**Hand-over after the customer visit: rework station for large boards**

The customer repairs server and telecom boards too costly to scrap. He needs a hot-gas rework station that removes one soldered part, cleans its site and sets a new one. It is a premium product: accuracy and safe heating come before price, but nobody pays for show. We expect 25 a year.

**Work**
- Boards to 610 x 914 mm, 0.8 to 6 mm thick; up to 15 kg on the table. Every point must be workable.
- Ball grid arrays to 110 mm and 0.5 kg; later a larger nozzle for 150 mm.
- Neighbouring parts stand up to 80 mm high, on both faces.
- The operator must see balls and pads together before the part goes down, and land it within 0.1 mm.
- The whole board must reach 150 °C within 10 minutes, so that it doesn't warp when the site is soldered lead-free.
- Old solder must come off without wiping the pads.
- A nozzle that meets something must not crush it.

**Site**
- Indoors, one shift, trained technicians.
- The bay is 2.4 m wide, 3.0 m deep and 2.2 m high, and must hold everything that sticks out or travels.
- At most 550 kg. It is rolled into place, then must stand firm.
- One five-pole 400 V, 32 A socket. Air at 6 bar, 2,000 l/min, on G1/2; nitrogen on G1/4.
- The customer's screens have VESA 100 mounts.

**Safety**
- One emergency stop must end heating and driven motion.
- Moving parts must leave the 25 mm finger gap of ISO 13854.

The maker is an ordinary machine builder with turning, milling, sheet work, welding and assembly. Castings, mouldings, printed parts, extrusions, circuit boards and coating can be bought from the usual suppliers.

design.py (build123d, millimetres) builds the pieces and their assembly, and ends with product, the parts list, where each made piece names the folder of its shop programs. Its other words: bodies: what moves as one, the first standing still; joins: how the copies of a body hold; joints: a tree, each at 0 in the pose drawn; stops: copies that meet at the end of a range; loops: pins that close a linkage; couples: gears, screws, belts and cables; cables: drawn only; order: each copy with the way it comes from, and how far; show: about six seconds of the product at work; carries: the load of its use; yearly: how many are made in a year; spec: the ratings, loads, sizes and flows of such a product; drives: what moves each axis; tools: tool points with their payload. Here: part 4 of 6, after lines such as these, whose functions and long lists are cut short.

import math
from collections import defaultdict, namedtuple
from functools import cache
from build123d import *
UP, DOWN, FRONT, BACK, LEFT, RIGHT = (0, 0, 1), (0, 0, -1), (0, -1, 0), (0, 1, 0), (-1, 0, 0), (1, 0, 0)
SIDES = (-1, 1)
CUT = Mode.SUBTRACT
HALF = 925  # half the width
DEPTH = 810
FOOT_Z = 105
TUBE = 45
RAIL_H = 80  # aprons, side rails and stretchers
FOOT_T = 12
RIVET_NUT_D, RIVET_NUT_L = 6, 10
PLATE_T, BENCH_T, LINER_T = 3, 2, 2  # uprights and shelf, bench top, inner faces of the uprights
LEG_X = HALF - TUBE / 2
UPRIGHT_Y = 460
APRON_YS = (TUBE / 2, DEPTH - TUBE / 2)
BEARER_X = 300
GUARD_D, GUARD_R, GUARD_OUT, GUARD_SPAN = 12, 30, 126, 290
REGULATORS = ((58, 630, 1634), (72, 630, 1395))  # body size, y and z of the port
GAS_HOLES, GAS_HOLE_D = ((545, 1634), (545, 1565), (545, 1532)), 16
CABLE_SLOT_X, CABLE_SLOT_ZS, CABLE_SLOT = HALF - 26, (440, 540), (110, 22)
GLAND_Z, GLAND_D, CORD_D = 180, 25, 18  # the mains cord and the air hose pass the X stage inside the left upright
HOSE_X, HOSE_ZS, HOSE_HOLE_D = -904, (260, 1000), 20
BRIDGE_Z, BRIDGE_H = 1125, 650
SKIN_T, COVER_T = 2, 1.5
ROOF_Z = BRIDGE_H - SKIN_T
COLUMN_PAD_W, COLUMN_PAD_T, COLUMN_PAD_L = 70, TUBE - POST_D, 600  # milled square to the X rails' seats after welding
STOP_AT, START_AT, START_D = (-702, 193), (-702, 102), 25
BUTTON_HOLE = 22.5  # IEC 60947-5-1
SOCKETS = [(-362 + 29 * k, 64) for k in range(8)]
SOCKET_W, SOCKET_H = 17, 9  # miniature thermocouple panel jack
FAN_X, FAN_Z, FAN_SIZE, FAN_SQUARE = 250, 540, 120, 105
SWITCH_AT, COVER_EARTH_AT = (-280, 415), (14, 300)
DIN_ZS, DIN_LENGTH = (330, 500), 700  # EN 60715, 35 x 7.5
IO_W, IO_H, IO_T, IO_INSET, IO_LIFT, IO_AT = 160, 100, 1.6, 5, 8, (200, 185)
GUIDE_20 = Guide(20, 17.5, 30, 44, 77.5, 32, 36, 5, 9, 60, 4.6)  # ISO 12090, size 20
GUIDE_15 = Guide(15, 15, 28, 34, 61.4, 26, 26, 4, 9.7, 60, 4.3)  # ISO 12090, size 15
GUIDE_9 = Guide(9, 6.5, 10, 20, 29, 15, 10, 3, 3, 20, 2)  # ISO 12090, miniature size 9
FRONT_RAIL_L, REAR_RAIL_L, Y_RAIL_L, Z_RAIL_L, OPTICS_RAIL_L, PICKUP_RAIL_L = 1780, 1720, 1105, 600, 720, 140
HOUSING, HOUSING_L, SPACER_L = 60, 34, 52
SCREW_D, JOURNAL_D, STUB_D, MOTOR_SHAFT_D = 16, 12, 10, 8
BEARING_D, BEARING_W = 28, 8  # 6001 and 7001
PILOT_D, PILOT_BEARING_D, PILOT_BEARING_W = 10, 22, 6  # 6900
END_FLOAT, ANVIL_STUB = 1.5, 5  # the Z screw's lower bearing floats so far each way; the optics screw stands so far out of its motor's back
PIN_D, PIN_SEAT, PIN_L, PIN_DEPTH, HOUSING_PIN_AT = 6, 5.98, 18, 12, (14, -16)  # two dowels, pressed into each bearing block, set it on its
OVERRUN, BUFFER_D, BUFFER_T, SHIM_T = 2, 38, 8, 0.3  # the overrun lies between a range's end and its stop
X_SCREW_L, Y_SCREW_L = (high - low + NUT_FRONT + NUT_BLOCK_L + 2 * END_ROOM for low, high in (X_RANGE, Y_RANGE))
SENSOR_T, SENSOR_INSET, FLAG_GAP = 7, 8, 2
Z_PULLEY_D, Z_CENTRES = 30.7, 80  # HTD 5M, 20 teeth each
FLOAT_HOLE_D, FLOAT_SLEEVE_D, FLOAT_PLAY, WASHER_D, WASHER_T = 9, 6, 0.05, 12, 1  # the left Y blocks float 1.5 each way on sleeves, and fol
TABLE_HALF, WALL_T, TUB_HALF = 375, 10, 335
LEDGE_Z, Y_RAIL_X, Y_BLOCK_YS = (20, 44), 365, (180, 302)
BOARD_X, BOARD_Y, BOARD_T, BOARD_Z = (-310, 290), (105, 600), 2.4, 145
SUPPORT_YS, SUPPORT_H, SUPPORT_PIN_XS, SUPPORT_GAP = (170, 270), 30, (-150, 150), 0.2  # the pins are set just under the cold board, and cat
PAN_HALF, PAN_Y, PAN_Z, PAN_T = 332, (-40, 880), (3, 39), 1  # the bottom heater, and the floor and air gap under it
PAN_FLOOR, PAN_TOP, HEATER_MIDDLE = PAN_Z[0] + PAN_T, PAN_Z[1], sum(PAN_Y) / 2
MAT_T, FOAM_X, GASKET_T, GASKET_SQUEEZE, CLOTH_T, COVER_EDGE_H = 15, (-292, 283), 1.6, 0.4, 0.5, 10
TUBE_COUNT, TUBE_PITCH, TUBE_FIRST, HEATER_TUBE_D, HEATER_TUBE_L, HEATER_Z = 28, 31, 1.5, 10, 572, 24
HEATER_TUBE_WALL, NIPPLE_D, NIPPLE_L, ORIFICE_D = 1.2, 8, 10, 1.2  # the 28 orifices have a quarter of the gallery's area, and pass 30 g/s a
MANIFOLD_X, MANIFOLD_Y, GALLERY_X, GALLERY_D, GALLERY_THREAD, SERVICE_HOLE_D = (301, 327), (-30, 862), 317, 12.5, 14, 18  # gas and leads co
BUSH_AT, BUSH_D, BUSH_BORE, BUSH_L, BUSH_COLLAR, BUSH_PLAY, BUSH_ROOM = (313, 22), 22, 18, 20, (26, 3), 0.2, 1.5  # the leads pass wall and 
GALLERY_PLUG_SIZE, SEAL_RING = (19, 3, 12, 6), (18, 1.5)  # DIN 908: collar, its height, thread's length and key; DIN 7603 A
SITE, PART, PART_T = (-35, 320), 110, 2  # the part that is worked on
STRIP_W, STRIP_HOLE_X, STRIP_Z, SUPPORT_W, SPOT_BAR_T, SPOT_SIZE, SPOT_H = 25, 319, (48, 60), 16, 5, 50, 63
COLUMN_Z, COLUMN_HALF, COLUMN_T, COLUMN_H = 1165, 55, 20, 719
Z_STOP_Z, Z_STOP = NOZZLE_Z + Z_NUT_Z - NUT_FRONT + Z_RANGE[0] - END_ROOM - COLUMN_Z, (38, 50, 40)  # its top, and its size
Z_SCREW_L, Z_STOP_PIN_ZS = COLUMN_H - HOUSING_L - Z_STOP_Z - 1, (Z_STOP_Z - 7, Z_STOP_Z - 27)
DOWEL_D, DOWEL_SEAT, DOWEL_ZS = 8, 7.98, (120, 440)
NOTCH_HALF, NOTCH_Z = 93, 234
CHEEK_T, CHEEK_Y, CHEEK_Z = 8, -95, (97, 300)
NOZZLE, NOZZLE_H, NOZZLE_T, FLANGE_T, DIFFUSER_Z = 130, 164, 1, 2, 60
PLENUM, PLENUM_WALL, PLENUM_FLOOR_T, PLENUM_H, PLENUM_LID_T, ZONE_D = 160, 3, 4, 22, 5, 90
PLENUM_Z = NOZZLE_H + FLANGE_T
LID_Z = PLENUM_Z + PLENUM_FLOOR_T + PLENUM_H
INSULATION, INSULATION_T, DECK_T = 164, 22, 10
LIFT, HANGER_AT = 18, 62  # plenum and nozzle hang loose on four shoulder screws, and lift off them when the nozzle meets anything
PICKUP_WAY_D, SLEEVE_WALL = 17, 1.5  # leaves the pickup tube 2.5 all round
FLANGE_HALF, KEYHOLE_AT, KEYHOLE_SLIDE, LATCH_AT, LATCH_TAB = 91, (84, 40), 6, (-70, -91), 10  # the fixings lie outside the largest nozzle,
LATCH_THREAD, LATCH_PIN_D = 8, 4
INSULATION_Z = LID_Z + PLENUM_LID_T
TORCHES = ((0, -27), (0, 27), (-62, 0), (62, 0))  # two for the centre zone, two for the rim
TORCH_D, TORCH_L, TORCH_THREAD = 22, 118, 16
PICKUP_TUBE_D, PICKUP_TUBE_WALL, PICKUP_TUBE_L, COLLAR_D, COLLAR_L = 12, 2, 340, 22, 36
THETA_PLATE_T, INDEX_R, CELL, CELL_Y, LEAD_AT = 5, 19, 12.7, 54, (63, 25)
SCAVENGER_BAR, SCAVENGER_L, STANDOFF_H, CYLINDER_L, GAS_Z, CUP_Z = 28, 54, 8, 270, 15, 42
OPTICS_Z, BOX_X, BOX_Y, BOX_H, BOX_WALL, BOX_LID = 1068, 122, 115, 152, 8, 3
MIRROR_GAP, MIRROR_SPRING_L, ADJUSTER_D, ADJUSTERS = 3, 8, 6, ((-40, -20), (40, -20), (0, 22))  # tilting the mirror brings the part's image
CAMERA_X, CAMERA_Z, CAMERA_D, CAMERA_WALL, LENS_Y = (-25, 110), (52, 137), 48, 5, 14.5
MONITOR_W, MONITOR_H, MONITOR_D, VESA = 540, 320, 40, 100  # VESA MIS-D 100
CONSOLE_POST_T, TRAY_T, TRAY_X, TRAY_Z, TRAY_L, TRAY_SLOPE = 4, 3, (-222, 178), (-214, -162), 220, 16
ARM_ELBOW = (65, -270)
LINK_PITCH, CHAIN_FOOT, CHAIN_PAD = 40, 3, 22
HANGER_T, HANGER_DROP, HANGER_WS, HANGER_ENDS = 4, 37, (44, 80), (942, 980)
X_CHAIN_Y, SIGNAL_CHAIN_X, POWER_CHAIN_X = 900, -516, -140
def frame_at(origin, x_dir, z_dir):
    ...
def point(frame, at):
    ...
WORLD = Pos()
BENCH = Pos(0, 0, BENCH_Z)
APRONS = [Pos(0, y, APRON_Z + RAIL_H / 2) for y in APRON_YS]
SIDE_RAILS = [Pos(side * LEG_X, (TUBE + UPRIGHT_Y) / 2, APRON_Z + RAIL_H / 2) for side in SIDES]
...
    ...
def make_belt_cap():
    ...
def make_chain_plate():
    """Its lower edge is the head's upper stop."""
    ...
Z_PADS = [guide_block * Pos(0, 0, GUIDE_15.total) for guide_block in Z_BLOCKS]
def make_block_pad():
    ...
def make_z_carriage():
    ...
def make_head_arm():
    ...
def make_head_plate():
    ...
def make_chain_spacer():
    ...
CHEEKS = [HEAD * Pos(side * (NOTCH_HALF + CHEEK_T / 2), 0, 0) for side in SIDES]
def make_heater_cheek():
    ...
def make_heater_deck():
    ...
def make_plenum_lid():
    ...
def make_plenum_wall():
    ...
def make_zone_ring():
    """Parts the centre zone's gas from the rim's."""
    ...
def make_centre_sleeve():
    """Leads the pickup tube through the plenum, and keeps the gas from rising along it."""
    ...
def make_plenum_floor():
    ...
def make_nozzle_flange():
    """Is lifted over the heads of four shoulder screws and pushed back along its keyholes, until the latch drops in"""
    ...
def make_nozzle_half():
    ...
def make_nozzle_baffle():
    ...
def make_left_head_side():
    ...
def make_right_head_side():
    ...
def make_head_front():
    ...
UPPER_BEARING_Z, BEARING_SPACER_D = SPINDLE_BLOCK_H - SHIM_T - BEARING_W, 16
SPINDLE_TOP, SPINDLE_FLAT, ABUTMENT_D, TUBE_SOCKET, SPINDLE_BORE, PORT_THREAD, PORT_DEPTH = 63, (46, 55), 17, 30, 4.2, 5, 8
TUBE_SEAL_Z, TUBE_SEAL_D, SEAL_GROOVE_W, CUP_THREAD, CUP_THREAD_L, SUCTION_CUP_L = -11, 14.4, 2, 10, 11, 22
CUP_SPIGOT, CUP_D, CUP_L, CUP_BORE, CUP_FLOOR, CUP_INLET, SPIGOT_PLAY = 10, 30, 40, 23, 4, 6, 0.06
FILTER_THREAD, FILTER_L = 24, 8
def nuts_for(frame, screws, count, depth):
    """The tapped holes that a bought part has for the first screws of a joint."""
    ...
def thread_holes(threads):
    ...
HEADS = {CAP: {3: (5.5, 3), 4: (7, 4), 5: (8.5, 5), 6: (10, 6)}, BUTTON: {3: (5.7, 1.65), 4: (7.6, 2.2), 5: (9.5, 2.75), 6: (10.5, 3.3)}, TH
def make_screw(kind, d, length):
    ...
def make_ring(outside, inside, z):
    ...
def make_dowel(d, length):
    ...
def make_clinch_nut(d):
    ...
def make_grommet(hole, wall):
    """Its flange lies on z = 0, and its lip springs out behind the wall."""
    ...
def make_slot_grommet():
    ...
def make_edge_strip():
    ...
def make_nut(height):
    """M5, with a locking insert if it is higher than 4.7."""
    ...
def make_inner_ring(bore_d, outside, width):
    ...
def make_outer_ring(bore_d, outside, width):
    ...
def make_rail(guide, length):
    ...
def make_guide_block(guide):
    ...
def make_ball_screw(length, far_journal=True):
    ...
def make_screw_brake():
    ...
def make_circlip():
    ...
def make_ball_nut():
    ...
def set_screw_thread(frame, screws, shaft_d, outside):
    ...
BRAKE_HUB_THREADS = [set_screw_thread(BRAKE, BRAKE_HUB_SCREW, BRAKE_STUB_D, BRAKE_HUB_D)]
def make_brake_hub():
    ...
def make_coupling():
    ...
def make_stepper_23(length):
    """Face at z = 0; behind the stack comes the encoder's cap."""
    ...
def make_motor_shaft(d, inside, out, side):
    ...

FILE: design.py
def lead_nut_holes(circle, z):
    return grid(both(circle / 2), 0, z)


def make_lead_nut(screw_d, body, length, flange, flange_t, circle):
    with BuildPart() as nut:
        turned([(screw_d / 2 + 0.03, -flange_t), (flange / 2, -flange_t), (flange / 2, 0), (body / 2, 0), (body / 2, length), (screw_d / 2 + 0.03, length)])
        bore(lead_nut_holes(circle, 0), DOWN, CLEAR[3], flange_t)
    return nut.part


def make_pulley(shaft_d, hub, z, teeth_d, flange, threads, index=0):
    """z: the hub's end, the first flange, the second flange's far face. The teeth are left off"""
    low, middle, high = z
    with BuildPart() as pulley:
        turned([(shaft_d / 2, low), (hub / 2, low), (hub / 2, middle), (flange / 2, middle), (flange / 2, middle + 1), (teeth_d / 2, middle + 1),
                (teeth_d / 2, high - 1), (flange / 2, high - 1), (flange / 2, high), (shaft_d / 2, high)] if flange != hub else
               [(shaft_d / 2, low), (hub / 2, low), (hub / 2, middle + 1), (teeth_d / 2, middle + 1), (teeth_d / 2, high - 1), (hub / 2, high - 1), (hub / 2, high), (shaft_d / 2, high)])
        thread_holes(threads)
        if index:
            bore((0, INDEX_R, middle), UP, index, high - middle)
    return pulley.part


Z_PULLEY_THREADS = [[set_screw_thread(pulley, screws, d, 22)] for pulley, screws, d in zip(Z_PULLEYS, Z_PULLEY_SCREWS, (STUB_D, MOTOR_SHAFT_D))]
THETA_THREADS = [[set_screw_thread(frame, screws, d, hub)] for frame, screws, d, hub in zip((PICKUP, THETA_MOTOR), THETA_PULLEY_SCREWS, (JOURNAL_D, 5), (19, 13))]


def make_belt(first, second, centres, thickness, z):
    """A closed belt round a wheel at the origin and one at x = centres."""
    lean = math.asin((first - second) / 2 / centres)
    with BuildPart() as belt:
        for grown, mode in ((thickness, Mode.ADD), (0, CUT)):
            a, b = first / 2 + grown, second / 2 + grown
            touch = [(x + r * math.sin(lean), side * r * math.cos(lean)) for x, r in ((0, a), (centres, b)) for side in SIDES]
            with BuildSketch(Plane.XY.offset(z[0])):
                with BuildLine():
                    ThreePointArc(touch[1], (-a, 0), touch[0])
                    Line(touch[0], touch[2])
                    ThreePointArc(touch[2], (centres + b, 0), touch[3])
                    Line(touch[3], touch[1])
                make_face()
            extrude(amount=z[1] - z[0], dir=UP, mode=mode)
    return belt.part


@cache
def make_sensor():
    with BuildPart() as sensor:
        block(both(15), both(6), (0, SENSOR_T))
        clearance(SENSORS[0], SENSOR_SCREWS[0])
    return sensor.part


TOUCH_REACH = NOTCH_HALF + CHEEK_T - HANGER_AT - HEADS[SHOULDER][8][0] / 2 - 0.8


@cache
def make_touch_sensor():
    """Its lock nut stands on z = 0."""
    with BuildPart() as sensor:
        rod((0, 0, -TOUCH_REACH), UP, TOUCH_D, TOUCH_REACH + 8)
        rod((0, 0, 0), UP, 8, 2.5)
    return sensor.part


def make_height_sensor():
    with BuildPart() as sensor:
        prism("Z", rounded(both(23), both(15), 3), (0, HEIGHT_SENSOR_T))
        clearance(HEIGHT_SENSOR, HEIGHT_SENSOR_SCREWS)
    return sensor.part


def make_latch():
    pin, screw = LATCH_PIN_D / 2, LATCH_THREAD / 2
    with BuildPart() as latch:
        turned([(0, -8), (pin - 0.5, -8), (pin, -7), (pin, -PLENUM_FLOOR_T), (screw, -PLENUM_FLOOR_T), (screw, 0), (6, 0), (6, 11), (2.5, 11), (2.5, 15), (8, 17), (8, 24, 2), (0, 24)])
    return latch.part


CELL_THREADS = nuts_for(PICKUP, NUT_PLATE_SCREWS, 2, CELL)


def make_load_cell():
    with BuildPart() as cell:
        block((-9, LEAD_AT[0] + 12), (CELL_Y - CELL / 2, CELL_Y + CELL / 2), (CELL_Z, CELL_Z + CELL))
        slots("Y", [(33, CELL_Z + CELL / 2)], 22, 10.5, (0, 2 * CELL_Y))
        clearance(PICKUP, CELL_SCREWS)
        thread_holes(CELL_THREADS)
    return cell.part


def make_o_ring(inside):
    with BuildPart() as ring:
        Torus(inside / 2 + 0.75, 0.75)
    return ring.part


def make_suction_cup():
    with BuildPart() as cup:
        turned([(2.5, 8), (CUP_THREAD / 2, 8), (CUP_THREAD / 2, 0), (6, 0), (6, -12), (10, -19), (10, -SUCTION_CUP_L), (8, -SUCTION_CUP_L), (2.5, -14)])
    return cup.part


@cache
def make_fitting(d, threaded, outside, tube_d):
    """A push-in fitting, its thread toward -z."""
    with BuildPart() as fitting:
        turned([(d / 4, -threaded), (d / 2, -threaded), (d / 2, 0), (outside / 2, 0), (outside / 2, 16), (tube_d / 2, 16), (tube_d / 2, 3), (d / 4, 3)])
    return fitting.part


ELBOW_Z, ELBOW_L, ELBOW_NOSE, BANK_TUBE_D = 50, 34, 10, 12


def make_elbow():
    """Its long stem puts the seals and the tube outside the table's rear wall."""
    with BuildPart() as elbow:
        rod((0, 0, 0), DOWN, GALLERY_THREAD, ELBOW_NOSE)
        rod((0, 0, 0), UP, 16, ELBOW_Z - 12)
        rod((0, 0, ELBOW_Z - 12), UP, 21, 23)
        rod((0, 0, ELBOW_Z), RIGHT, 19, ELBOW_L)
        bore((0, 0, -ELBOW_NOSE), UP, 10, ELBOW_NOSE + ELBOW_Z + 6)
        bore((0, 0, ELBOW_Z), RIGHT, 9, ELBOW_L)
        bore((ELBOW_L, 0, ELBOW_Z), LEFT, BANK_TUBE_D, 16)
    return elbow.part


@cache
def make_torch(d, length, nose_d, nose):
    inside = d / 4 - 0.5
    with BuildPart() as torch:
        turned([(inside, -nose), (nose_d / 2, -nose), (nose_d / 2, 0), (d / 2, 0), (d / 2, length - 10), (6, length - 10), (6, length), (3, length), (3, length - 16), (inside, length - 16)])
    return torch.part


def make_insulation():
    with BuildPart() as board:
        prism("Z", rounded(both(INSULATION / 2), both(INSULATION / 2), 3), (INSULATION_Z, INSULATION_Z + INSULATION_T))
        bore([(x, y, INSULATION_Z) for x, y in TORCHES], UP, TORCH_D + 1, INSULATION_T)
        bore((0, 0, INSULATION_Z), UP, PICKUP_WAY_D + 1, INSULATION_T)
        bore(square(2 * HANGER_AT, INSULATION_Z), UP, SHOULDERS[8].d + 2, INSULATION_T)
    return board.part


CYLINDER_RODS, CYLINDER_THREADS = ((-17, 8), (0, 6), (17, 8)), nuts_for(SCAVENGER, SCAVENGER_SCREWS, 2, 10)


def make_cylinder_body():
    with BuildPart() as body:
        block(both(24), both(15), (12, CYLINDER_L))
        for x, d in CYLINDER_RODS:
            bore((x, 0, 12), UP, d + 0.06, CYLINDER_L - 20)
        clearance(SCAVENGER, CYLINDER_SCREWS)
    return body.part


def make_cylinder_rods():
    with BuildPart() as rods:
        block(both(24), both(13), (0, 10))
        for x, d in CYLINDER_RODS:
            rod((x, 0, 10), UP, d, CYLINDER_L - 20)
        thread_holes(CYLINDER_THREADS)
    return rods.part


def make_cup_filter():
    with BuildPart() as plug:
        turned([(2, CUP_L - FILTER_L), (FILTER_THREAD / 2, CUP_L - FILTER_L), (FILTER_THREAD / 2, CUP_L), (CUP_D / 2, CUP_L), (CUP_D / 2, CUP_L + 3), (4, CUP_L + 3), (4, CUP_L + 14), (2, CUP_L + 14)])
    return plug.part


@cache
def make_junction():
    with BuildPart() as junction:
        block(both(85), both(18), (0, 3))
        block(both(70), both(18), (3, 34))
        with Locations(*grid(range(-56, 57, 16), 0, 34)):
            Box(3, 36, 16, mode=CUT)
        bore(grid(both(78), 0, 0), UP, CLEAR[4], 3)
    return junction.part


# heater
@cache
def make_restrictor():
    with BuildPart() as restrictor:
        rod((0, 0, 0), LEFT, 6, 8)
        with BuildSketch(Plane.YZ):
            RegularPolygon(5, 6, major_radius=False)
        extrude(amount=4)
        rod((4, 0, 0), RIGHT, NIPPLE_D - 0.4, NIPPLE_L)
        rod(grid((5, 10), 0, 0), RIGHT, NIPPLE_D + 0.08, 3)  # barbs
        bore((-8, 0, 0), RIGHT, ORIFICE_D, 22)
    return restrictor.part


TUBE_MOUTH = 4 + HEATER_TUBE_L
ELEMENT_END, ELEMENT_STARS = TUBE_MOUTH + 6, (52, 300)


@cache
def make_element():
    """The winding lies packed in magnesia inside an earthed steel sheath; two stars centre it in its tube and let the gas by."""
    with BuildPart() as element:
        rod((50, 0, 0), RIGHT, 5, TUBE_MOUTH - 50)
        for x in ELEMENT_STARS:
            with BuildSketch(Plane.YZ.offset(x)):
                RegularPolygon(HEATER_TUBE_D / 2 - HEATER_TUBE_WALL - 0.1, 3, rotation=30)
            extrude(amount=2)
        rod((TUBE_MOUTH, 0, 0), LEFT, NIPPLE_D + 0.04, NIPPLE_L)
        rod((TUBE_MOUTH, 0, 0), RIGHT, HEATER_TUBE_D, ELEMENT_END - TUBE_MOUTH)
    return element.part


TERMINAL_BAR_THREADS = [hole for screws in (MANIFOLD_SCREWS, MANIFOLD_END_SCREWS, HEATER_COVER_SCREWS) for hole in nuts_for(TABLE, screws, len(screws.places) // 2, 8)]


def make_terminal_bar():
    with BuildPart() as bar:
        block(MANIFOLD_X, MANIFOLD_Y, (PAN_FLOOR, PAN_TOP))
        thread_holes(TERMINAL_BAR_THREADS)
    return bar.part


def make_lead_bush():
    """Its collar stands on z = 0; both mouths are rounded."""
    inside, outside, (collar, high) = BUSH_BORE / 2, BUSH_D / 2, BUSH_COLLAR
    with BuildPart() as bush:
        turned([(inside, -BUSH_L, 1.5), (outside, -BUSH_L), (outside, 0), (collar / 2, 0), (collar / 2, high), (inside, high, 1.5)])
    return bush.part


def make_gallery_plug():
    collar, high, threaded, key = GALLERY_PLUG_SIZE
    with BuildPart() as plug:
        rod((0, 0, 0), UP, collar, high)
        rod((0, 0, 0), DOWN, GALLERY_THREAD, threaded)
        with BuildSketch(Plane.XY.offset(high)):
            RegularPolygon(key / 2, 6, major_radius=False)
        extrude(amount=-key, mode=CUT)
    return plug.part


def make_heater_mat():
    with BuildPart() as mat:
        prism("X", rounded((PAN_Y[0] + PAN_T, PAN_Y[1] - PAN_T), (PAN_FLOOR, PAN_FLOOR + MAT_T), 2 * PAN_T), both(MANIFOLD_X[0]))
    return mat.part


def make_foam_core():
    with BuildPart() as core:
        block(FOAM_X, MANIFOLD_Y, (PAN_FLOOR + MAT_T, PAN_TOP))
        slots("X", [(TUBE_FIRST + k * TUBE_PITCH, HEATER_Z - 5) for k in range(TUBE_COUNT)], HEATER_TUBE_D + 10.4, HEATER_TUBE_D + 0.4, both(300), 90)
    return core.part


def make_heater_gasket():
    """Drawn at its free thickness; the cover squeezes it."""
    z = (PAN_TOP - GASKET_SQUEEZE, PAN_TOP + GASKET_T)
    with BuildPart() as gasket:
        prism("Z", rounded(*HEATER_SHEET, 3), z)
        heater_sheet_slots(z)
        block(both(280), (-15, 847), z, CUT)
    return gasket.part


def make_heater_cloth():
    z = (PAN_TOP + GASKET_T, HEATER_COVER_Z)
    with BuildPart() as cloth:
        prism("Z", rounded(*HEATER_SHEET, 3), z)
        heater_sheet_slots(z)
    return cloth.part


HEATER_BOX_THREADS = nuts_for(HEATER_BOX, HEATER_BOX_SCREWS, 2, 12)


def make_heater_box():
    with BuildPart() as box:
        prism("Z", rounded(both(HEATER_BOX_HALF), (-HEATER_BOX_D, 0), 6), both(HEATER_BOX_H / 2))
        thread_holes(HEATER_BOX_THREADS)
    return box.part


def make_bumper(d, height):
    with BuildPart() as bumper:
        rod((0, 0, 0), UP, d, height)
        fillet(bumper.edges().group_by(Axis.Z)[-1], d / 5)
        rod((0, 0, 0), DOWN, d / 4 // 2 * 2, 8 if d > 22 else CAMERA_WALL)
    return bumper.part


@cache
def make_support_pin():
    top = BOARD_Z - BOARD_T - SUPPORT_GAP - STRIP_Z[1] - SUPPORT_H
    with BuildPart() as pin:
        turned([(0, -8), (2.5, -8), (2.5, 0), (5, 0), (5, top - 12), (1.5, top), (0, top)])
    return pin.part


def make_work_board():
    """The board in the holder, with its larger parts."""
    parts = [(-230, 225, 60, 60, 14), (-225, 500, 50, 50, 8), (40, 135, 290, 22, 10), (180, 250, 45, 45, 4), (180, 400, 45, 45, 4), (-150, 400, 35, 35, 3), (60, 470, 55, 55, 4), (*SITE, PART, PART, PART_T),
             *((x, 565, 44, 36, 14) for x in (-270, -130, -70, -10, 50, 110, 265)), *((x, 330, 8, 140, 8) for x in (-285, -265, 245, 265))]
    with BuildPart() as board:
        block(BOARD_X, BOARD_Y, (BOARD_Z - BOARD_T, BOARD_Z))
        for x, y, width, depth, height in parts:
            block((x - width / 2, x + width / 2), (y - depth / 2, y + depth / 2), (BOARD_Z, BOARD_Z + height))
    return board.part


# chains
def link_half(size, far, x):
    """The near half of a link has the inner plates with pins, the far half the outer plates with holes."""
    (width, height), pivot = size, LINK_PITCH * far
    plate = (width / 2 - 2, width / 2) if far else (width / 2 - 4.3, width / 2 - 2.3)
    for side in SIDES:
        y = (side * plate[0], side * plate[1])
        block((pivot, x), y, both(height / 2))
        rod((pivot, y[0], 0), (0, side, 0), height, 2)
        rod((pivot, side * (width / 2 - 2.3), 0), (0, side, 0), 6.3 if far else 6, 2.3, CUT if far else Mode.ADD)


LID_GAPS = (3.5, 8.5)  # from a pin to the lid outside and inside the bend


def link_frame(size, x):
    width, height = size
    block(x, both(width / 2), both(height / 2))
    block(x, both(width / 2 - 4.3), both(height / 2 - 2), CUT)


@cache
def make_link(size):
    middle = (size[1] / 2 + 1, LINK_PITCH - size[1] / 2 - 1)
    with BuildPart() as link:
        link_half(size, False, middle[0])
        link_half(size, True, middle[1])
        link_frame(size, middle)
        for side, gap in zip(SIDES, LID_GAPS):
            block((gap, LINK_PITCH - gap), both(size[0] / 2 - 4.6), (side * (size[1] / 2 - 2), side * size[1] / 2))
    return link.part


@cache
def make_chain_end(size, fixed):
    """An end link with a foot: outside the bend at the fixed end, inside it at the moving end."""
    (width, height), way = size, -1 if fixed else 1
    pad = LINK_PITCH - CHAIN_PAD if fixed else CHAIN_PAD
    x = (pad - 10, LINK_PITCH - height / 2 - 1) if fixed else (height / 2 + 1, pad + 10)
    with BuildPart() as end:
        link_half(size, fixed, x[fixed])
        link_frame(size, x)
        block((pad - 7, pad + 7), both(width / 2 + 12), (way * height / 2, way * (height / 2 + CHAIN_FOOT)))
        bore(grid(pad, both(width / 2 + 7), way * height / 2), (0, 0, way), CLEAR[4], CHAIN_FOOT)
    return end.part


# frame fittings
LEVELLER_Z = (-58, -44)


@cache
def make_caster_plate():
    with BuildPart() as plate:
        turned([(0, 12), (6, 12), (6, 0), (37, 0, 3), (37, -14), (0, -14)])
    return plate.part


@cache
def make_caster_body():
    with BuildPart() as body:
        turned([(0, -14), (36, -14), (42, -26, 8), (45, -92, 4), (28, -92), (28, -30), (0, -30)])
        prism("Y", [(30, -24), (62, -44, 10), (68, -80, 10), (30, -88)], both(20))
        block((29.5, 80), both(14), (-95, -38), CUT)
        prism("X", rounded(both(30), (-62, -40), 10), (-60, 0), CUT)  # the window to the levelling wheel
    return body.part


@cache
def make_caster_foot():
    with BuildPart() as foot:
        turned([(0, -30), (28, -30), (28, LEVELLER_Z[1]), (8, LEVELLER_Z[1]), (8, LEVELLER_Z[0]), (28, LEVELLER_Z[0]), (28, -92), (33, -92), (33, -FOOT_Z, 3), (0, -FOOT_Z)])
    return foot.part


@cache
def make_caster_leveller():
    """The ribbed wheel that screws the foot down."""
    low, high = LEVELLER_Z
    with BuildPart() as wheel:
        rod((0, 0, low), UP, 55.6, high - low)
        bore((0, 0, low), UP, 16, high - low)
        with Locations((0, 0, (low + high) / 2)), PolarLocations(28, 16):
            Cylinder(3, high - low, mode=CUT)
    return wheel.part


@cache
def make_caster_wheel():
    with BuildPart() as wheel:
        rod((56, -14, -66), BACK, 52, 28)
        fillet(wheel.edges().filter_by(GeomType.CIRCLE), 4)
    return wheel.part


def regulator_axes(size):
    """The regulator's and the filter's axis, on the underside of their bodies."""
    return [Vector(-size / 2 - 10, y, -size / 2) for y in (0, size + 12)]


BOWL_NECK, BOWL_LUG, PORT_L = 6, 1.5, 8  # the bowls hang on bayonet lugs, drawn as a ring
PORTS = ((13.16, 1.337), (20.96, 1.814))  # G1/4 and G1/2


def bowl_d(size):
    return round(0.8 * size)


def make_regulators(size, port):
    """Regulator with gauge and ribbed knob at the front, filter behind it, on one bracket; its face against the upright is x = 0."""
    regulator, sieve = regulator_axes(size)
    axis, pitch, knob = regulator.X, sieve.Y, regulator - (0, 0, 0.95 * size)
    with BuildPart() as group:
        block((-3, 0), (pitch / 2 - 14, pitch / 2 + 14), both(size / 2 + 18))
        block((-size - 6, -3), (size / 2, size / 2 + 12), both(size / 2 - 8))
        for y in (0, pitch):
            prism("Z", rounded((axis - size / 2, axis + size / 2), (y - size / 2, y + size / 2), 8), both(size / 2))
        rod(regulator, DOWN, 0.85 * size, 0.35 * size)
        rod(regulator, DOWN, 0.7 * size, 0.95 * size)
        rod(knob, DOWN, 0.62 * size, 0.5 * size)
        with Locations(knob - (0, 0, 0.25 * size)), PolarLocations(0.31 * size, 12):
            Cylinder(2, 0.5 * size, mode=CUT)
        rod(sieve, DOWN, 0.92 * size, 0.3 * size)
        bore(sieve - (0, 0, 0.3 * size), UP, bowl_d(size), BOWL_NECK)
        bore(sieve - (0, 0, 0.3 * size - BOWL_NECK / 2), UP, bowl_d(size) + 2 * BOWL_LUG, BOWL_NECK / 2)
        rod((axis - size / 2, 0, 0), LEFT, 0.6 * size, 12)
        bore((axis - size / 2 - 12, 0, 0), RIGHT, 0.6 * size - 6, 3)  # the gauge's bezel
        rod((axis, -size / 2, 0), FRONT, round(port + 8), 12)
        bore((axis, -size / 2 - 12, 0), BACK, port, PORT_L + 3)
        rod((axis, pitch + size / 2, 0), BACK, 22, 12)
        bore(grid(0, pitch / 2, both(size / 2 + 10)), LEFT, CLEAR[5], 3)
    return group.part


def make_filter_bowl(size):
    outside, drain, length = bowl_d(size) / 2, 0.125 * size, 0.95 * size
    with BuildPart() as bowl:
        turned([(outside - 3, BOWL_NECK), (outside + BOWL_LUG, BOWL_NECK), (outside + BOWL_LUG, BOWL_NECK / 2), (outside, BOWL_NECK / 2),
                (outside, -length, 12), (drain, -length), (drain, -1.15 * size), (0, -1.15 * size), (0, 3 - length), (outside - 3, 3 - length, 9)])
    return bowl.part


def make_port_plug():
    with BuildPart() as plug:
        with BuildSketch():
            RegularPolygon(12, 6, major_radius=False)
        extrude(amount=7)
        rod((0, 0, 0), DOWN, PORTS[1][0], PORT_L)
        bore((0, 0, 7), DOWN, 10, 4)
    return plug.part


def make_push_button(head, height):
    """Its panel face is z = 0."""
    with BuildPart() as button:
        turned([(0, height), (head / 2, height, 3), (head / 2, height * 0.55), (14, height * 0.5), (14, 2), (11, 2), (11, -12), (10, -12), (10, -42), (0, -42)] if head > 28 else
               [(0, height), (head / 2, height, 2), (head / 2, 2), (11, 2), (11, -12), (10, -12), (10, -42), (0, -42)])
    return button.part


def make_start_bezel():
    with BuildPart() as bezel:
        turned([(START_D / 2, 2), (START_D / 2 + 5, 2), (START_D / 2 + 4, 12, 2), (START_D / 2, 12)])
    return bezel.part


def make_start_plate():
    with BuildPart() as plate:
        prism("Z", rounded(both(24), both(27), 3), (0, 2))
        bore((0, 0, 0), UP, BUTTON_HOLE, 2)
    return plate.part


@cache
def make_socket():
    with BuildPart() as socket:
        block(both(12), (-3, 0), both(7))
        block(both(SOCKET_W / 2 - 0.05), (0, 18), both(SOCKET_H / 2 - 0.05))
        prism("Z", [(-SOCKET_W / 2 - 0.5, COVER_T), (SOCKET_W / 2 + 0.5, COVER_T), (SOCKET_W / 2 - 0.2, 6), (0.2 - SOCKET_W / 2, 6)], both(2))
        with Locations(*grid(both(4), -3, 0)):
            Box(3, 12, 1, mode=CUT)
    return socket.part


FAN_THREADS = nuts_for(FANS[0], FAN_SCREWS[0], 4, 12)


@cache
def make_fan():
    with BuildPart() as fan:
        prism("Y", rounded(both(FAN_SIZE / 2), both(FAN_SIZE / 2), 6), (0, 25))
        bore((0, 0, 0), BACK, FAN_SIZE - 6, 25)
        rod((0, 2, 0), BACK, 44, 21)
        with Locations(*(Rot(0, 60 * k, 0) * Pos(0, 12, 0) for k in range(3))):
            Box(FAN_SIZE - 3, 14, 3)
        thread_holes(FAN_THREADS)
    return fan.part


@cache
def make_gland():
    inside = CORD_D / 2 + 0.5
    with BuildPart() as gland:
        turned([(inside, -10), (GLAND_D / 2, -10), (GLAND_D / 2, 0), (16, 0), (16, 20), (12, 30), (inside, 30)])
    return gland.part


def make_switch_handle():
    with BuildPart() as handle:
        prism("Z", rounded(both(32), both(32), 5), (0, 6))
        rod((0, 0, 6), UP, 50, 10)
        prism("Z", rounded(both(7), both(24), 5), (16, 32))
        rod((0, 0, 0), DOWN, 22, 12)
    return handle.part


SWITCH_DEPTH = 70


def make_main_switch():
    with BuildPart() as switch:
        block(both(27), both(36), (-COVER_T - SWITCH_DEPTH, -COVER_T))
        bore((0, 0, 0), DOWN, 22, 14)
    return switch.part


PLUG_D, PLUG_L = 78, 170


def make_mains_plug():
    """IEC 60309, 32 A, five poles; the cord enters at z = 0."""
    with BuildPart() as plug:
        turned([(0, 0), (18, 0), (22, 30), (PLUG_D / 2, 60, 10), (PLUG_D / 2, PLUG_L - 46), (31.5, PLUG_L - 46), (31.5, PLUG_L), (29, PLUG_L), (29, PLUG_L - 44), (0, PLUG_L - 44)])
        with Locations((0, 0, PLUG_L - 44)), PolarLocations(15, 5):
            Cylinder(3, 40, align=(Align.CENTER, Align.CENTER, Align.MIN))
    return plug.part


@cache
def make_earth_lug():
    with BuildPart() as lug:
        rod((0, 0, 0), DOWN, 10, LUG_T)
        block((3.5, 12), both(2.5), (-LUG_T, 0))
        block((12, 22), both(2.5), (-LUG_T, 5))
        bore((0, 0, 0), DOWN, 5.3, LUG_T)
    return lug.part


@cache
def make_din_rail():
    right = [(0, 13.5), (-6.5, 13.5), (-6.5, 17.5), (-7.5, 17.5), (-7.5, 12.5), (-1, 12.5)]
    with BuildPart() as rail:
        prism("X", right + [(y, -z) for y, z in right[::-1]], both(DIN_LENGTH / 2))
        clearance(DIN_RAILS[0], DIN_SCREWS[0])
    return rail.part


@cache
def make_device(width, height, depth):
    """A unit for the DIN rail, with terminal shoulders above and below its face and a hook on each side of the rail."""
    shoulder, face = -0.7 * depth, 0.3 * height
    half = [(0, 17.55), (1, 17.55), (1, 16.9), (3, 17.55), (3, height / 2), (shoulder, height / 2), (shoulder, face), (-depth, face)]
    with BuildPart() as device:
        prism("X", half + [(y, -z) for y, z in half[::-1]], both(width / 2))
    return device.part

def make_controller():
    with BuildPart() as controller:
        block(both(IO_W / 2), both(IO_H / 2), (0, IO_T))
        block(both(IO_W / 2 - 12), both(IO_H / 2), (IO_T, 36))
        bore(IO_HOLES, DOWN, 3.2, IO_T)
    return controller.part


# optics
def make_slab(x, y, z):
    with BuildPart() as slab:
        block(x, y, z)
    return slab.part


def make_fold_prism():
    """Its mirror face turns the light that comes through the box's window, toward -y, into the lens at +x."""
    with BuildPart() as glass:
        prism("Z", [(-12, 0), (12, 0), (12, LENS_Y - 12), (-12, LENS_Y + 12)], both(12))
    return glass.part


@cache
def make_adjuster():
    """Its lock nut stands on z = 0."""
    r, tip = ADJUSTER_D / 2, -BOX_WALL - MIRROR_GAP
    with BuildPart() as adjuster:
        turned([(0, tip), (1, tip), (r, tip + 2), (r, 0), (5, 0), (5, 3), (r, 3), (r, 9), (0, 9)])
        with BuildSketch(Plane.XY.offset(9)):
            RegularPolygon(1.5, 6, major_radius=False)
        extrude(amount=-3, mode=CUT)
    return adjuster.part


@cache
def make_mirror_spring():
    """Drawn at its fitted length."""
    wire, coil, turns = 0.8, 5.5, 5
    with BuildPart() as spring:
        with BuildLine() as path:
            Helix(MIRROR_SPRING_L / turns, MIRROR_SPRING_L, coil / 2)
        with BuildSketch(Plane(path.line @ 0, z_dir=path.line % 0)):
            Circle(wire / 2)
        sweep(path=path.line, is_frenet=True)
        block(both(coil), both(coil), (0, MIRROR_SPRING_L), Mode.INTERSECT)
    return spring.part


CAMERA_THREADS = nuts_for(CAMERA, CAMERA_SCREWS, 2, 5)


def make_camera():
    with BuildPart() as camera:
        block((50, 92), (0, 2 * LENS_Y), both(LENS_Y))
        rod((50, LENS_Y, 0), LEFT, 26, 34)
        thread_holes(CAMERA_THREADS)
    return camera.part


# console
MONITOR_THREADS, KNOB_BOX_THREADS, KEYBOARD_THREADS = nuts_for(CONSOLE, VESA_SCREWS, 4, 10), nuts_for(CONSOLE, TRAY_SCREWS, 4, 9) + nuts_for(CONSOLE, KNOB_BOX_SCREW, 1, 8), nuts_for(KEYBOARD, KEYBOARD_SCREWS, 2, 8)
SCREEN = (both(MONITOR_W / 2 - 5), (0, 2), (9 - MONITOR_H / 2, MONITOR_H / 2 - 5))


def make_monitor():
    with BuildPart() as monitor:
        prism("Y", rounded(both(MONITOR_W / 2), both(MONITOR_H / 2), 4), (0, 12))
        prism("Y", rounded(both(170), both(110), 20), (12, MONITOR_D))
        block(*((low - room, high + room) for (low, high), room in zip(SCREEN, (1.2, 0, 1.2))), CUT)
        thread_holes(MONITOR_THREADS)
    return monitor.part


def make_monitor_arm():
    to_arm, back = MONITOR_ARM.inverse() * CONSOLE, MONITOR_D + CONSOLE_POST_T
    pivots = [(45, 0), ARM_ELBOW, tuple(point(to_arm, (0, 100, 0)))[:2]]
    with BuildPart() as arm:
        prism("X", rounded(both(45), both(90), 8), (0, 6))
        block((6, 45), both(18), both(45))
        for (x, y), (u, v), z in zip(pivots, pivots[1:], ((0, 40), (-40, 0))):
            push("Z", outline_of_link((x, y), (u, v)), z)
        rod([(x, y, -45) for x, y in pivots], UP, 50, 90)
        with Locations(to_arm):
            block(both(62), (back, back + 5), both(62))
            block(both(16), (back + 5, 100), both(25))
        clearance(MONITOR_ARM, WALL_PLATE_SCREWS, VESA_SCREWS)
    return arm.part


def outline_of_link(a, b):
    with BuildSketch() as sketch:
        SlotCenterPoint(((a[0] + b[0]) / 2, (a[1] + b[1]) / 2), b, 40)
    return sketch.sketch


def make_knob_box():
    with BuildPart() as box:
        prism("Y", rounded((-88, 60), (-208, -164), 4), (KNOB_BOX_Y, MONITOR_D - TRAY_T))
        thread_holes(KNOB_BOX_THREADS)
    return box.part


def make_keyboard():
    with BuildPart() as keyboard:
        prism("Z", rounded(both(152), both(62), 6), (0, 12))
        with Locations((0, 0, 14)), GridLocations(19, 19, 15, 6):
            Box(16, 16, 4)
        thread_holes(KEYBOARD_THREADS)
    return keyboard.part


def make_computer():
    with BuildPart() as tower:
        prism("Z", rounded(both(73), (0, 295), 4), (0, 340))
        with Locations(*(Pos(0, 0, z) * Rot(0, 55, 0) for z in range(-60, 420, 36))):
            Box(300, 4, 5, mode=CUT)
        rod((59, 2, 24), FRONT, 12, 3)  # the power button
    return tower.part


def fitted(kind, d, length):
    return [place * make_screw(kind, d, length) for place, _ in FASTENERS[kind, d, length]]


def spread(places, piece):
    return [place * piece for place in places]


def devices(name):
    return spread(DEVICE_PLACES[name], make_device(*next(device[2:5] for device in DEVICES if device[0] == name)))


def behind(*joints):
    """Where the nuts of these screws sit."""
    return [place * Pos(0, 0, -screws.grip) * Rot(180, 0, 0) for screws in joints for place in screws.places]


def on_door(x, z):
    return BRIDGE * frame_at((x, 0, z), RIGHT, FRONT)


LOW_Z = FOOT_Z + RAIL_H / 2
LARGE_CHAINS = CHAINS[:4]
SCREW_BEARINGS = [drive * Pos(0, 0, k * BEARING_W - HOUSING_L) for drive in DRIVES for k in range(2)]
PLAIN_BEARINGS = [*(end * Pos(0, 0, -22 - BEARING_W) for end in FAR_ENDS), PICKUP, PICKUP * Pos(0, 0, UPPER_BEARING_Z)]
END_BEARINGS = [LEAD_BRACKETS[0] * Pos(0, 0, 3), COLUMN * Pos(0, -HOUSING / 2, Z_STOP_Z - END_FLOAT - PILOT_BEARING_W)]
GLAND = frame_at((-CABLE_SLOT_X, DEPTH, GLAND_Z), RIGHT, BACK)
MAIN_SWITCH = REAR_PANELS[0] * frame_at((SWITCH_AT[0], 0, SWITCH_AT[1]), RIGHT, FRONT)
LUG_SCREWS = [*EARTH_SCREWS.places, *FRAME_EARTH_SCREW.places, *HEAD_EARTH_SCREW.places]
LUG_NUTS = [stud * Pos(0, 0, COVER_T + LUG_T + LOCK_WASHER_T) for stud in COVER_EARTHS]
LUGS = [place * Pos(0, 0, -LOCK_WASHER_T) for place in (*LUG_SCREWS, *LUG_NUTS, *TABLE_EARTH_SCREW.places)]
M4_NUTS, M5_NUTS = behind(*DOOR_SCREWS, *REAR_SCREWS, *DIN_SCREWS, PANEL_TOP_SCREWS), behind(COVER_FRONT_SCREWS, *REGULATOR_SCREWS)
PAN_SPACERS = [place * Pos(0, 0, -PAN_SCREWS.grip) for place in PAN_SCREWS.places]
GALLERY_PLUG, GAS_INLET = (TABLE * frame_at((-GALLERY_X, y, HEATER_Z), RIGHT, way) for y, way in zip(MANIFOLD_Y, (FRONT, BACK)))
VACUUM_PORT = PICKUP * Pos(0, 0, SPINDLE_TOP + WASHER_T)
TUBE_TOP = PICKUP * Pos(0, 0, TUBE_SOCKET - COLLAR_L)
COMPUTER = SHELF * Pos(-82, 135, PLATE_T)
MAINS_PLUG = frame_at((-810, 1010, PLUG_D / 2), RIGHT, BACK)
FILTER_BOWLS = [place * Pos(regulator_axes(size)[1]) * Pos(0, 0, -0.3 * size) for place, (size, *_) in zip(REGULATOR_PLACES, REGULATORS)]
SPARE_PORT = REGULATOR_PLACES[1] * frame_at((regulator_axes(REGULATORS[1][0])[0].X, -REGULATORS[1][0] / 2 - 12, 0), RIGHT, FRONT)
GROMMETS = {"Tube grommet": [frame_at((-HALF, y, z), UP, LEFT) for y, z in GAS_HOLES], "Roof grommet": [BRIDGE * Pos(*ROOF_HOLE, BRIDGE_H)],
            "Floor grommet": [BRIDGE * frame_at((x, y, 0), RIGHT, DOWN) for x, y in FLOOR_HOLES],
            "Panel grommet": [panel * frame_at((x, 0, z), RIGHT, BACK) for panel in PANELS for x, z in PANEL_HOLES],
            "Slot grommet": [frame_at((side * CABLE_SLOT_X, DEPTH, z), UP, BACK) for side, z in zip(SIDES, CABLE_SLOT_ZS)],
            "Hose grommet": [frame_at((HOSE_X, DEPTH, z), UP, BACK) for z in HOSE_ZS]}
SCREW_BEARING, PILOT_BEARING = (JOURNAL_D, BEARING_D, BEARING_W), (PILOT_D, PILOT_BEARING_D, PILOT_BEARING_W)
GAS_HEATER = (TORCH_D, TORCH_L, TORCH_THREAD, PLENUM_LID_T)

if __name__ == "__main__":
    assembly = Compound(children=[
        APRONS[0] * make_front_apron(),  # Front apron-1
        APRONS[1] * make_rear_apron(),  # Rear apron-1
        X_RAILS[0] * make_front_rail_pad(),  # Front rail pad-1
        X_RAILS[1] * make_rear_rail_pad(),  # Rear rail pad-1
        *spread([APRONS[0] * Pos(side * (HALF - PLATE_T / 2), 0, 0) for side in SIDES], make_apron_cap()),  # Apron cap
        *spread([Pos(side * LEG_X, TUBE / 2, FOOT_Z + FOOT_T) for side in SIDES], make_front_leg()),  # Front leg
        *spread([Pos(side * LEG_X, TUBE / 2, FOOT_Z) for side in SIDES], make_leg_foot()),  # Leg foot
        *spread(SIDE_RAILS, make_side_rail()),  # Side rail
        *spread([Pos(side * LEG_X, (TUBE + UPRIGHT_Y) / 2, LOW_Z) for side in SIDES], make_low_rail()),  # Low rail
        *spread([Pos(side * LEG_X, UPRIGHT_Y - TUBE / 2, FOOT_Z + RAIL_H) for side in SIDES], make_side_post()),  # Side post
        *spread([Pos(0, UPRIGHT_Y + PLATE_T + TUBE / 2, LOW_Z), Pos(0, APRON_YS[1], LOW_Z), BRIDGE * Pos(0, 1.5 * TUBE, ROOF_Z - RAIL_H / 2)], make_stretcher()),  # Stretcher
        *spread([BENCH * Pos(side * BEARER_X, DEPTH / 2, -BENCH_T - TUBE / 2) for side in SIDES], make_bench_bearer()),  # Bench bearer
        UPRIGHTS[0] * make_left_upright(),  # Left upright-1
        UPRIGHTS[1] * make_right_upright(),  # Right upright-1

        *spread([guard * Pos(0, y, 0) for guard in GUARDS for y in (0, GUARD_SPAN)], make_guard_pad()),  # Guard pad
        MONITOR_ARM * make_arm_pad(),  # Arm pad-1
        *spread([upright * Pos(-side * (TUBE - LINER_T / 2), 0, 0) for upright, side in zip(UPRIGHTS, SIDES)], make_upright_liner()),  # Upright liner
        *spread([Pos(side * LEG_X, APRON_YS[1], FOOT_Z) for side in SIDES], make_upright_foot()),  # Upright foot
        SHELF * make_computer_shelf(),  # Computer shelf-1
        BEAM * make_bridge_beam(),  # Bridge beam-1
        *spread(OPTICS_RAILS, make_optics_rail_pad()),  # Optics rail pad
        POST * make_centre_post(),  # Centre post-1
        COLUMN * make_column_pad(),  # Column pad-1
        BRIDGE * make_bridge_floor(),  # Bridge floor-1
        BRIDGE * make_bridge_roof(),  # Bridge roof-1
        BENCH * make_bench_top(),  # Bench top-1
        *spread(BENCH_SCREWS.seats(WORLD, BENCH_T)[:4], make_ring(RIVET_NUT_D, 4, (-RIVET_NUT_L, 0))),  # Rivet nut
        *spread(CASTERS, make_caster_plate()),  # Caster plate
        *spread(CASTERS, make_caster_body()),  # Caster
        *spread(CASTERS, make_caster_foot()),  # Caster foot
        *spread(CASTERS, make_caster_leveller()),  # Caster leveller
        *spread(CASTERS, make_caster_wheel()),  # Caster wheel
        *spread(GUARDS, make_loop_guard()),  # Loop guard
        REGULATOR_PLACES[0] * make_regulators(REGULATORS[0][0], PORTS[0][0]),  # Nitrogen regulator-1
        REGULATOR_PLACES[1] * make_regulators(REGULATORS[1][0], PORTS[1][0]),  # Air regulator-1
        FILTER_BOWLS[0] * make_filter_bowl(REGULATORS[0][0]),  # Nitrogen filter bowl-1
        FILTER_BOWLS[1] * make_filter_bowl(REGULATORS[1][0]),  # Air filter bowl-1
        SPARE_PORT * make_port_plug(),  # Port plug-1
        BRIDGE * make_left_door(),  # Left door-1
        BRIDGE * make_right_door(),  # Right door-1
        BRIDGE * make_edge_strip(),  # Edge strip-1
        REAR_PANELS[0] * make_mains_panel(),  # Mains panel-1
        REAR_PANELS[1] * make_rear_panel(),  # Rear panel-1
        *spread(M4_NUTS, make_clinch_nut(4)),  # Clinch nut M4
        on_door(*STOP_AT) * make_push_button(42, 36),  # Stop button-1
        on_door(*STOP_AT) * make_ring(64, BUTTON_HOLE, (0, 2)),  # Stop plate-1
        on_door(*START_AT) * make_push_button(START_D, 13),  # Start button-1
        on_door(*START_AT) * make_start_bezel(),  # Start bezel-1
        on_door(*START_AT) * make_start_plate(),  # Start plate-1
        *spread([on_door(*STOP_AT), on_door(*START_AT)], make_ring(30, 22, (-COVER_T - 6, -COVER_T))),  # Button nut
        *spread([BRIDGE * Pos(x, 0, z) for x, z in SOCKETS], make_socket()),  # Thermocouple socket
        *spread(FANS, make_fan()),  # Fan
        GLAND * make_gland(),  # Cable gland-1
        MAIN_SWITCH * make_main_switch(),  # Main switch-1
        MAIN_SWITCH * make_switch_handle(),  # Switch handle-1
        MAINS_PLUG * make_mains_plug(),  # Mains plug-1
        *spread(LUGS, make_earth_lug()),  # Earth lug
        *spread(LUGS, make_ring(10, 5.3, (0, LOCK_WASHER_T))),  # Lock washer
        *spread(COVER_EARTHS, make_ring(5, 0, (0, 12))),  # Earth stud
        *spread(LUG_NUTS, make_nut(4.7)),  # Stud nut
        GLAND * make_ring(32, GLAND_D, (-PLATE_T - 6, -PLATE_T)),  # Gland nut-1
        *spread(PANELS, make_electric_panel()),  # Electric panel
        *spread(behind(EARTH_SCREWS), make_clinch_nut(5)),  # Earth nut
        *spread(GROMMETS["Tube grommet"], make_grommet(GAS_HOLE_D, PLATE_T)),  # Tube grommet
        *spread(GROMMETS["Roof grommet"], make_grommet(ROOF_HOLE_D, SKIN_T)),  # Roof grommet
        *spread(GROMMETS["Floor grommet"], make_grommet(FLOOR_HOLE_D, SKIN_T)),  # Floor grommet
        *spread(GROMMETS["Panel grommet"], make_grommet(PANEL_HOLE_D, SKIN_T)),  # Panel grommet
        *spread(GROMMETS["Slot grommet"], make_slot_grommet()),  # Slot grommet
        *spread(GROMMETS["Hose grommet"], make_grommet(HOSE_HOLE_D, PLATE_T)),  # Hose grommet
        *spread(DIN_RAILS, make_din_rail()),  # DIN rail
        *devices("Mains terminals"),  # Mains terminals
        *devices("Logic supply"),  # Logic supply
        *devices("Motor supply"),  # Motor supply
        *devices("Valve island"),  # Valve island
        *devices("Vacuum ejector"),  # Vacuum ejector
        *devices("Dump valve"),  # Dump valve
        *devices("Heater terminals"),  # Heater terminals
        *devices("Breaker"),  # Breaker
        *devices("Control breaker"),  # Control breaker
        *devices("Contactor"),  # Contactor
        *devices("Safety relay"),  # Safety relay
        *devices("Temperature limiter"),  # Temperature limiter
        *devices("Heater relay"),  # Heater relay
        *devices("Tip controller"),  # Tip controller
        *devices("Signal terminals"),  # Signal terminals
        *devices("Lamp driver"),  # Lamp driver
        *devices("Stepper drive"),  # Stepper drive
        *spread([board * Pos(x, y, -IO_LIFT - SKIN_T) for board in (IO_BOARD, CONTROLLER) for x, y, _ in IO_HOLES], make_ring(4.2, 3, (0, SKIN_T + IO_LIFT))),  # Board spacer
        IO_BOARD * make_heater_control_board(),  # Heater control board-1
        CONTROLLER * make_controller(),  # Motion controller-1

        X_RAILS[0] * make_rail(GUIDE_20, FRONT_RAIL_L),  # Front X rail-1
        X_RAILS[1] * make_rail(GUIDE_20, REAR_RAIL_L),  # Rear X rail-1
        *spread(X_BLOCKS, make_guide_block(GUIDE_20)),  # X block
        *spread(Y_RAILS, make_rail(GUIDE_15, Y_RAIL_L)),  # Y rail
        *spread(Y_BLOCKS, make_guide_block(GUIDE_15)),  # Y block
        *spread([place for screws in Y_BLOCK_SCREWS for place in screws.places], make_ring(WASHER_D, 4.3, (-WASHER_T, 0))),  # Block washer
        *spread(Y_BLOCK_SCREWS[0].places, make_ring(FLOAT_SLEEVE_D, 4.3, (-Y_BLOCK_SCREWS[0].grip, -WASHER_T))),  # Block sleeve
        *spread(Z_RAILS, make_rail(GUIDE_15, Z_RAIL_L)),  # Z rail
        *spread(Z_BLOCKS, make_guide_block(GUIDE_15)),  # Z block
        DRIVES[0] * make_ball_screw(X_SCREW_L),  # X screw-1
        DRIVES[1] * make_ball_screw(Y_SCREW_L),  # Y screw-1
        DRIVES[2] * make_ball_screw(Z_SCREW_L, far_journal=False),  # Z screw-1
        NUTS[0] * make_ball_nut(),  # X nut-1
        NUTS[1] * make_ball_nut(),  # Y nut-1
        NUTS[2] * make_ball_nut(),  # Z nut-1
        *spread(NUTS, make_nut_block()),  # Nut block
        *spread(HOUSINGS, make_screw_housing()),  # Screw housing
        *spread([pin * Pos(0, 0, -PIN_DEPTH) for pair in PINS for pin in pair], make_dowel(PIN_D, PIN_L)),  # Housing dowel
        *spread(BUFFERS, make_ring(BUFFER_D, 18, (0, BUFFER_T))),  # Buffer
        *spread([drive * Pos(0, 0, 2 * BEARING_W - HOUSING_L) for drive in DRIVES], make_ring(BEARING_D - 0.1, 20, (0, SHIM_T))),  # Bearing shim
        *spread(SCREW_BEARINGS, make_inner_ring(*SCREW_BEARING)),  # Screw bearing inner ring
        *spread(SCREW_BEARINGS, make_outer_ring(*SCREW_BEARING)),  # Screw bearing outer ring
        *spread(PLAIN_BEARINGS, make_inner_ring(*SCREW_BEARING)),  # Bearing inner ring
        *spread(PLAIN_BEARINGS, make_outer_ring(*SCREW_BEARING)),  # Bearing outer ring
        *spread(DRIVES, make_ring(17, JOURNAL_D, (-HOUSING_L - 8, -HOUSING_L))),  # Lock nut
        *spread([end * Pos(0, 0, -23 - BEARING_W) for end in FAR_ENDS], make_circlip()),  # Circlip
        *spread(DRIVES[:2], make_coupling()),  # Coupling
        *spread(DRIVES[:2], make_motor_spacer()),  # Motor spacer
        *spread(MOTORS[:2], make_stepper_23(76)),  # Table motor
        *spread(MOTORS[:2], make_motor_shaft(MOTOR_SHAFT_D, 40, 21, 1)),  # Table motor shaft
        MOTORS[2] * make_stepper_23(56),  # Z motor-1
        MOTORS[2] * make_motor_shaft(MOTOR_SHAFT_D, 40, 29, 1),  # Z motor shaft-1
        *spread(behind(Z_MOTOR_SCREWS), make_nut(6.2)),  # Motor nut
        Z_PULLEYS[0] * make_pulley(STUB_D, 22, (0, 7, 18.5), Z_PULLEY_D, 36, Z_PULLEY_THREADS[0]),  # Z screw pulley-1
        Z_PULLEYS[1] * make_pulley(MOTOR_SHAFT_D, 22, (0, 7, 18.5), Z_PULLEY_D, 36, Z_PULLEY_THREADS[1]),  # Z motor pulley-1
        Z_PULLEYS[0] * Rot(0, 0, 90) * make_belt(Z_PULLEY_D, Z_PULLEY_D, Z_CENTRES, 2.2, (8.2, 17.2)),  # Z belt-1
        BRAKE * make_screw_brake(),  # Screw brake-1
        BRAKE * make_brake_hub(),  # Brake hub-1
        *spread(SENSORS, make_sensor()),  # Limit sensor

        CARRIAGE * make_carriage_plate(),  # Carriage plate-1
        *spread([CARRIAGE * Pos(side * Y_RAIL_X, 0, 0) for side in SIDES], make_carriage_beam()),  # Carriage beam
        NUTS[0] * make_nut_riser(),  # Nut riser-1
        NUTS[0] * make_limit_flag(),  # Limit flag-1
        CARRIAGE * make_side_housing(),  # Side housing-1
        CARRIAGE * make_screw_cover(),  # Screw cover-1
        HANGERS[0] * make_chain_lug(),  # Chain lug-1
        HANGERS[1] * make_chain_hanger(),  # Chain hanger-1
        HANGERS[1] * Pos(0, 0, -HANGER_DROP) * make_power_tray(),  # Power tray-1
        SIGNAL_TRAY * make_signal_tray(),  # Signal tray-1
        X_SHELF * make_chain_shelf(),  # Chain shelf-1
        Pos(0, X_CHAIN_Y, X_SHELF_Z) * make_x_tray(),  # X tray-1
        SIGNAL_ARM * make_chain_arm(),  # Chain arm-1
        *spread([JUNCTION, HEAD_TERMINALS], make_junction()),  # Junction block

        TABLE * make_left_side(),  # Left side-1
        TABLE * make_right_side(),  # Right side-1
        TABLE * make_left_ledge(),  # Left ledge-1
        TABLE * make_right_ledge(),  # Right ledge-1
        TABLE * make_left_top_rail(),  # Left top rail-1
        TABLE * make_right_top_rail(),  # Right top rail-1
        TABLE * make_table_front(),  # Table front-1
        TABLE * make_front_bar(),  # Front bar-1
        TABLE * make_rear_wall(),  # Rear wall-1
        TABLE * make_table_floor(),  # Table floor-1
        TABLE * make_rear_bar(),  # Rear bar-1
        TABLE * make_nut_arm(),  # Nut arm-1
        *spread(BUMPERS, make_bumper(24, 26)),  # Bumper
        HEATER_BOX * make_heater_box(),  # Heater junction box-1
        *spread(CLAMP_BARS, make_clamp_bar()),  # Clamp bar
        *spread(LOCK_SHOES, make_lock_shoe()),  # Lock shoe
        *spread(GUIDE_SHOES, make_guide_shoe()),  # Guide shoe
        CLAMP_RAIL * make_rail(GUIDE_15, Y_RAIL_L),  # Clamp rail-1
        *spread(CLAMP_BLOCKS, make_guide_block(GUIDE_15)),  # Clamp block
        *spread(FINGERS, make_board_finger()),  # Board finger
        NEST * make_part_nest(),  # Part nest-1
        TABLE * make_work_board(),  # Work board-1
        TABLE * make_heater_pan(),  # Heater pan-1
        *spread(PAN_SPACERS, make_ring(12, CLEAR[4], (0, TUB_HALF - PAN_HALF))),  # Pan spacer
        TABLE * make_heater_mat(),  # Heater mat-1
        TABLE * make_gas_manifold(),  # Gas manifold-1
        GALLERY_PLUG * make_ring(SEAL_RING[0], GALLERY_THREAD + 0.2, (0, SEAL_RING[1])),  # Sealing ring-1
        GALLERY_PLUG * Pos(0, 0, SEAL_RING[1]) * make_gallery_plug(),  # Gallery plug-1
        GAS_INLET * make_elbow(),  # Gas elbow-1
        *spread(HEATER_TUBES, make_restrictor()),  # Restrictor
        *spread([place * Pos(4, 0, 0) for place in HEATER_TUBES], make_heater_tube()),  # Heater tube
        *spread(HEATER_TUBES, make_element()),  # Heating element
        TABLE * make_terminal_bar(),  # Terminal bar-1
        LEAD_BUSH * make_lead_bush(),  # Lead bush-1
        TABLE * make_foam_core(),  # Foam core-1
        TABLE * make_heater_gasket(),  # Heater gasket-1
        TABLE * make_heater_cloth(),  # Heater cloth-1
        TABLE * make_heater_cover(),  # Heater cover-1
        *spread(STRIPS, make_support_strip()),  # Support strip
        *spread(SUPPORTS, make_support_bar()),  # Support bar
        *spread([bar * Pos(x, 0, SUPPORT_H) for bar in SUPPORTS for x in SUPPORT_PIN_XS], make_support_pin()),  # Support pin
        SPOT * Pos(-SITE[0], 0, 0) * make_spot_bar(),  # Spot bar-1
        SPOT * make_spot_base(),  # Spot base-1
        SPOT * make_nut_strip(),  # Nut strip-1
        SPOT * make_spot_plenum(),  # Spot plenum-1
        SPOT * make_spot_grille(),  # Spot grille-1
        SPOT_TORCH * make_torch(*GAS_HEATER),  # Spot heater-1

        COLUMN * make_column_plate(),  # Column plate-1
        *spread([COLUMN * frame_at((0, COLUMN_PAD_T, z), RIGHT, BACK) for z in DOWEL_ZS], make_ring(DOWEL_D, 0, (0, COLUMN_T))),  # Dowel
        COLUMN * Pos(0, 0, COLUMN_H) * make_top_plate(),  # Top plate-1
        COLUMN * make_z_stop(),  # Z stop-1
        COLUMN * Pos(0, 0, COLUMN_H) * make_belt_cap(),  # Belt cap-1
        COLUMN * Pos(0, -HOUSING, COLUMN_H) * make_chain_plate(),  # Chain plate-1
        *spread(Z_PADS, make_block_pad()),  # Block pad
        HEAD * make_z_carriage(),  # Z carriage-1
        *spread([HEAD * Pos(side * ARM_X, 0, 0) for side in SIDES], make_head_arm()),  # Head arm
        HEAD * make_head_plate(),  # Head plate-1
        HEAD * make_chain_spacer(),  # Chain spacer-1
        *spread(CHEEKS, make_heater_cheek()),  # Heater cheek
        HEAD * make_heater_deck(),  # Heater deck-1
        *spread(TOUCH_SENSORS, make_touch_sensor()),  # Touch sensor
        HEAD * make_insulation(),  # Insulation block-1
        HEAD * make_plenum_lid(),  # Plenum lid-1
        HEAD * Pos(0, 0, LID_Z - PLENUM_H) * make_plenum_wall(),  # Plenum wall-1
        HEAD * Pos(0, 0, LID_Z - PLENUM_H) * make_zone_ring(),  # Zone ring-1
        HEAD * Pos(0, 0, LID_Z - PLENUM_H) * make_centre_sleeve(),  # Centre sleeve-1
        HEAD * make_plenum_floor(),  # Plenum floor-1
        *spread([HEAD * Pos(x, y, INSULATION_Z) for x, y in TORCHES], make_torch(*GAS_HEATER)),  # Top heater
        HEAD * Pos(*LATCH_AT, PLENUM_Z + PLENUM_FLOOR_T) * make_latch(),  # Nozzle latch-1
        HEAD * make_nozzle_flange(),  # Nozzle flange-1
        *spread([HEAD * Rot(0, 0, turn) for turn in (0, 180)], make_nozzle_half()),  # Nozzle half
        HEAD * Pos(0, 0, DIFFUSER_Z) * make_nozzle_baffle(),  # Nozzle baffle-1
        HEAD * make_left_head_side(),  # Left head side-1
        HEAD * make_right_head_side(),  # Right head side-1
        HEAD * make_head_front(),  # Head front-1
        *spread(M5_NUTS, make_clinch_nut(5)),  # Clinch nut M5

        PICKUP_RAIL * make_rail(GUIDE_9, PICKUP_RAIL_L),  # Pickup rail-1
        *spread(PICKUP_BLOCKS, make_guide_block(GUIDE_9)),  # Pickup block
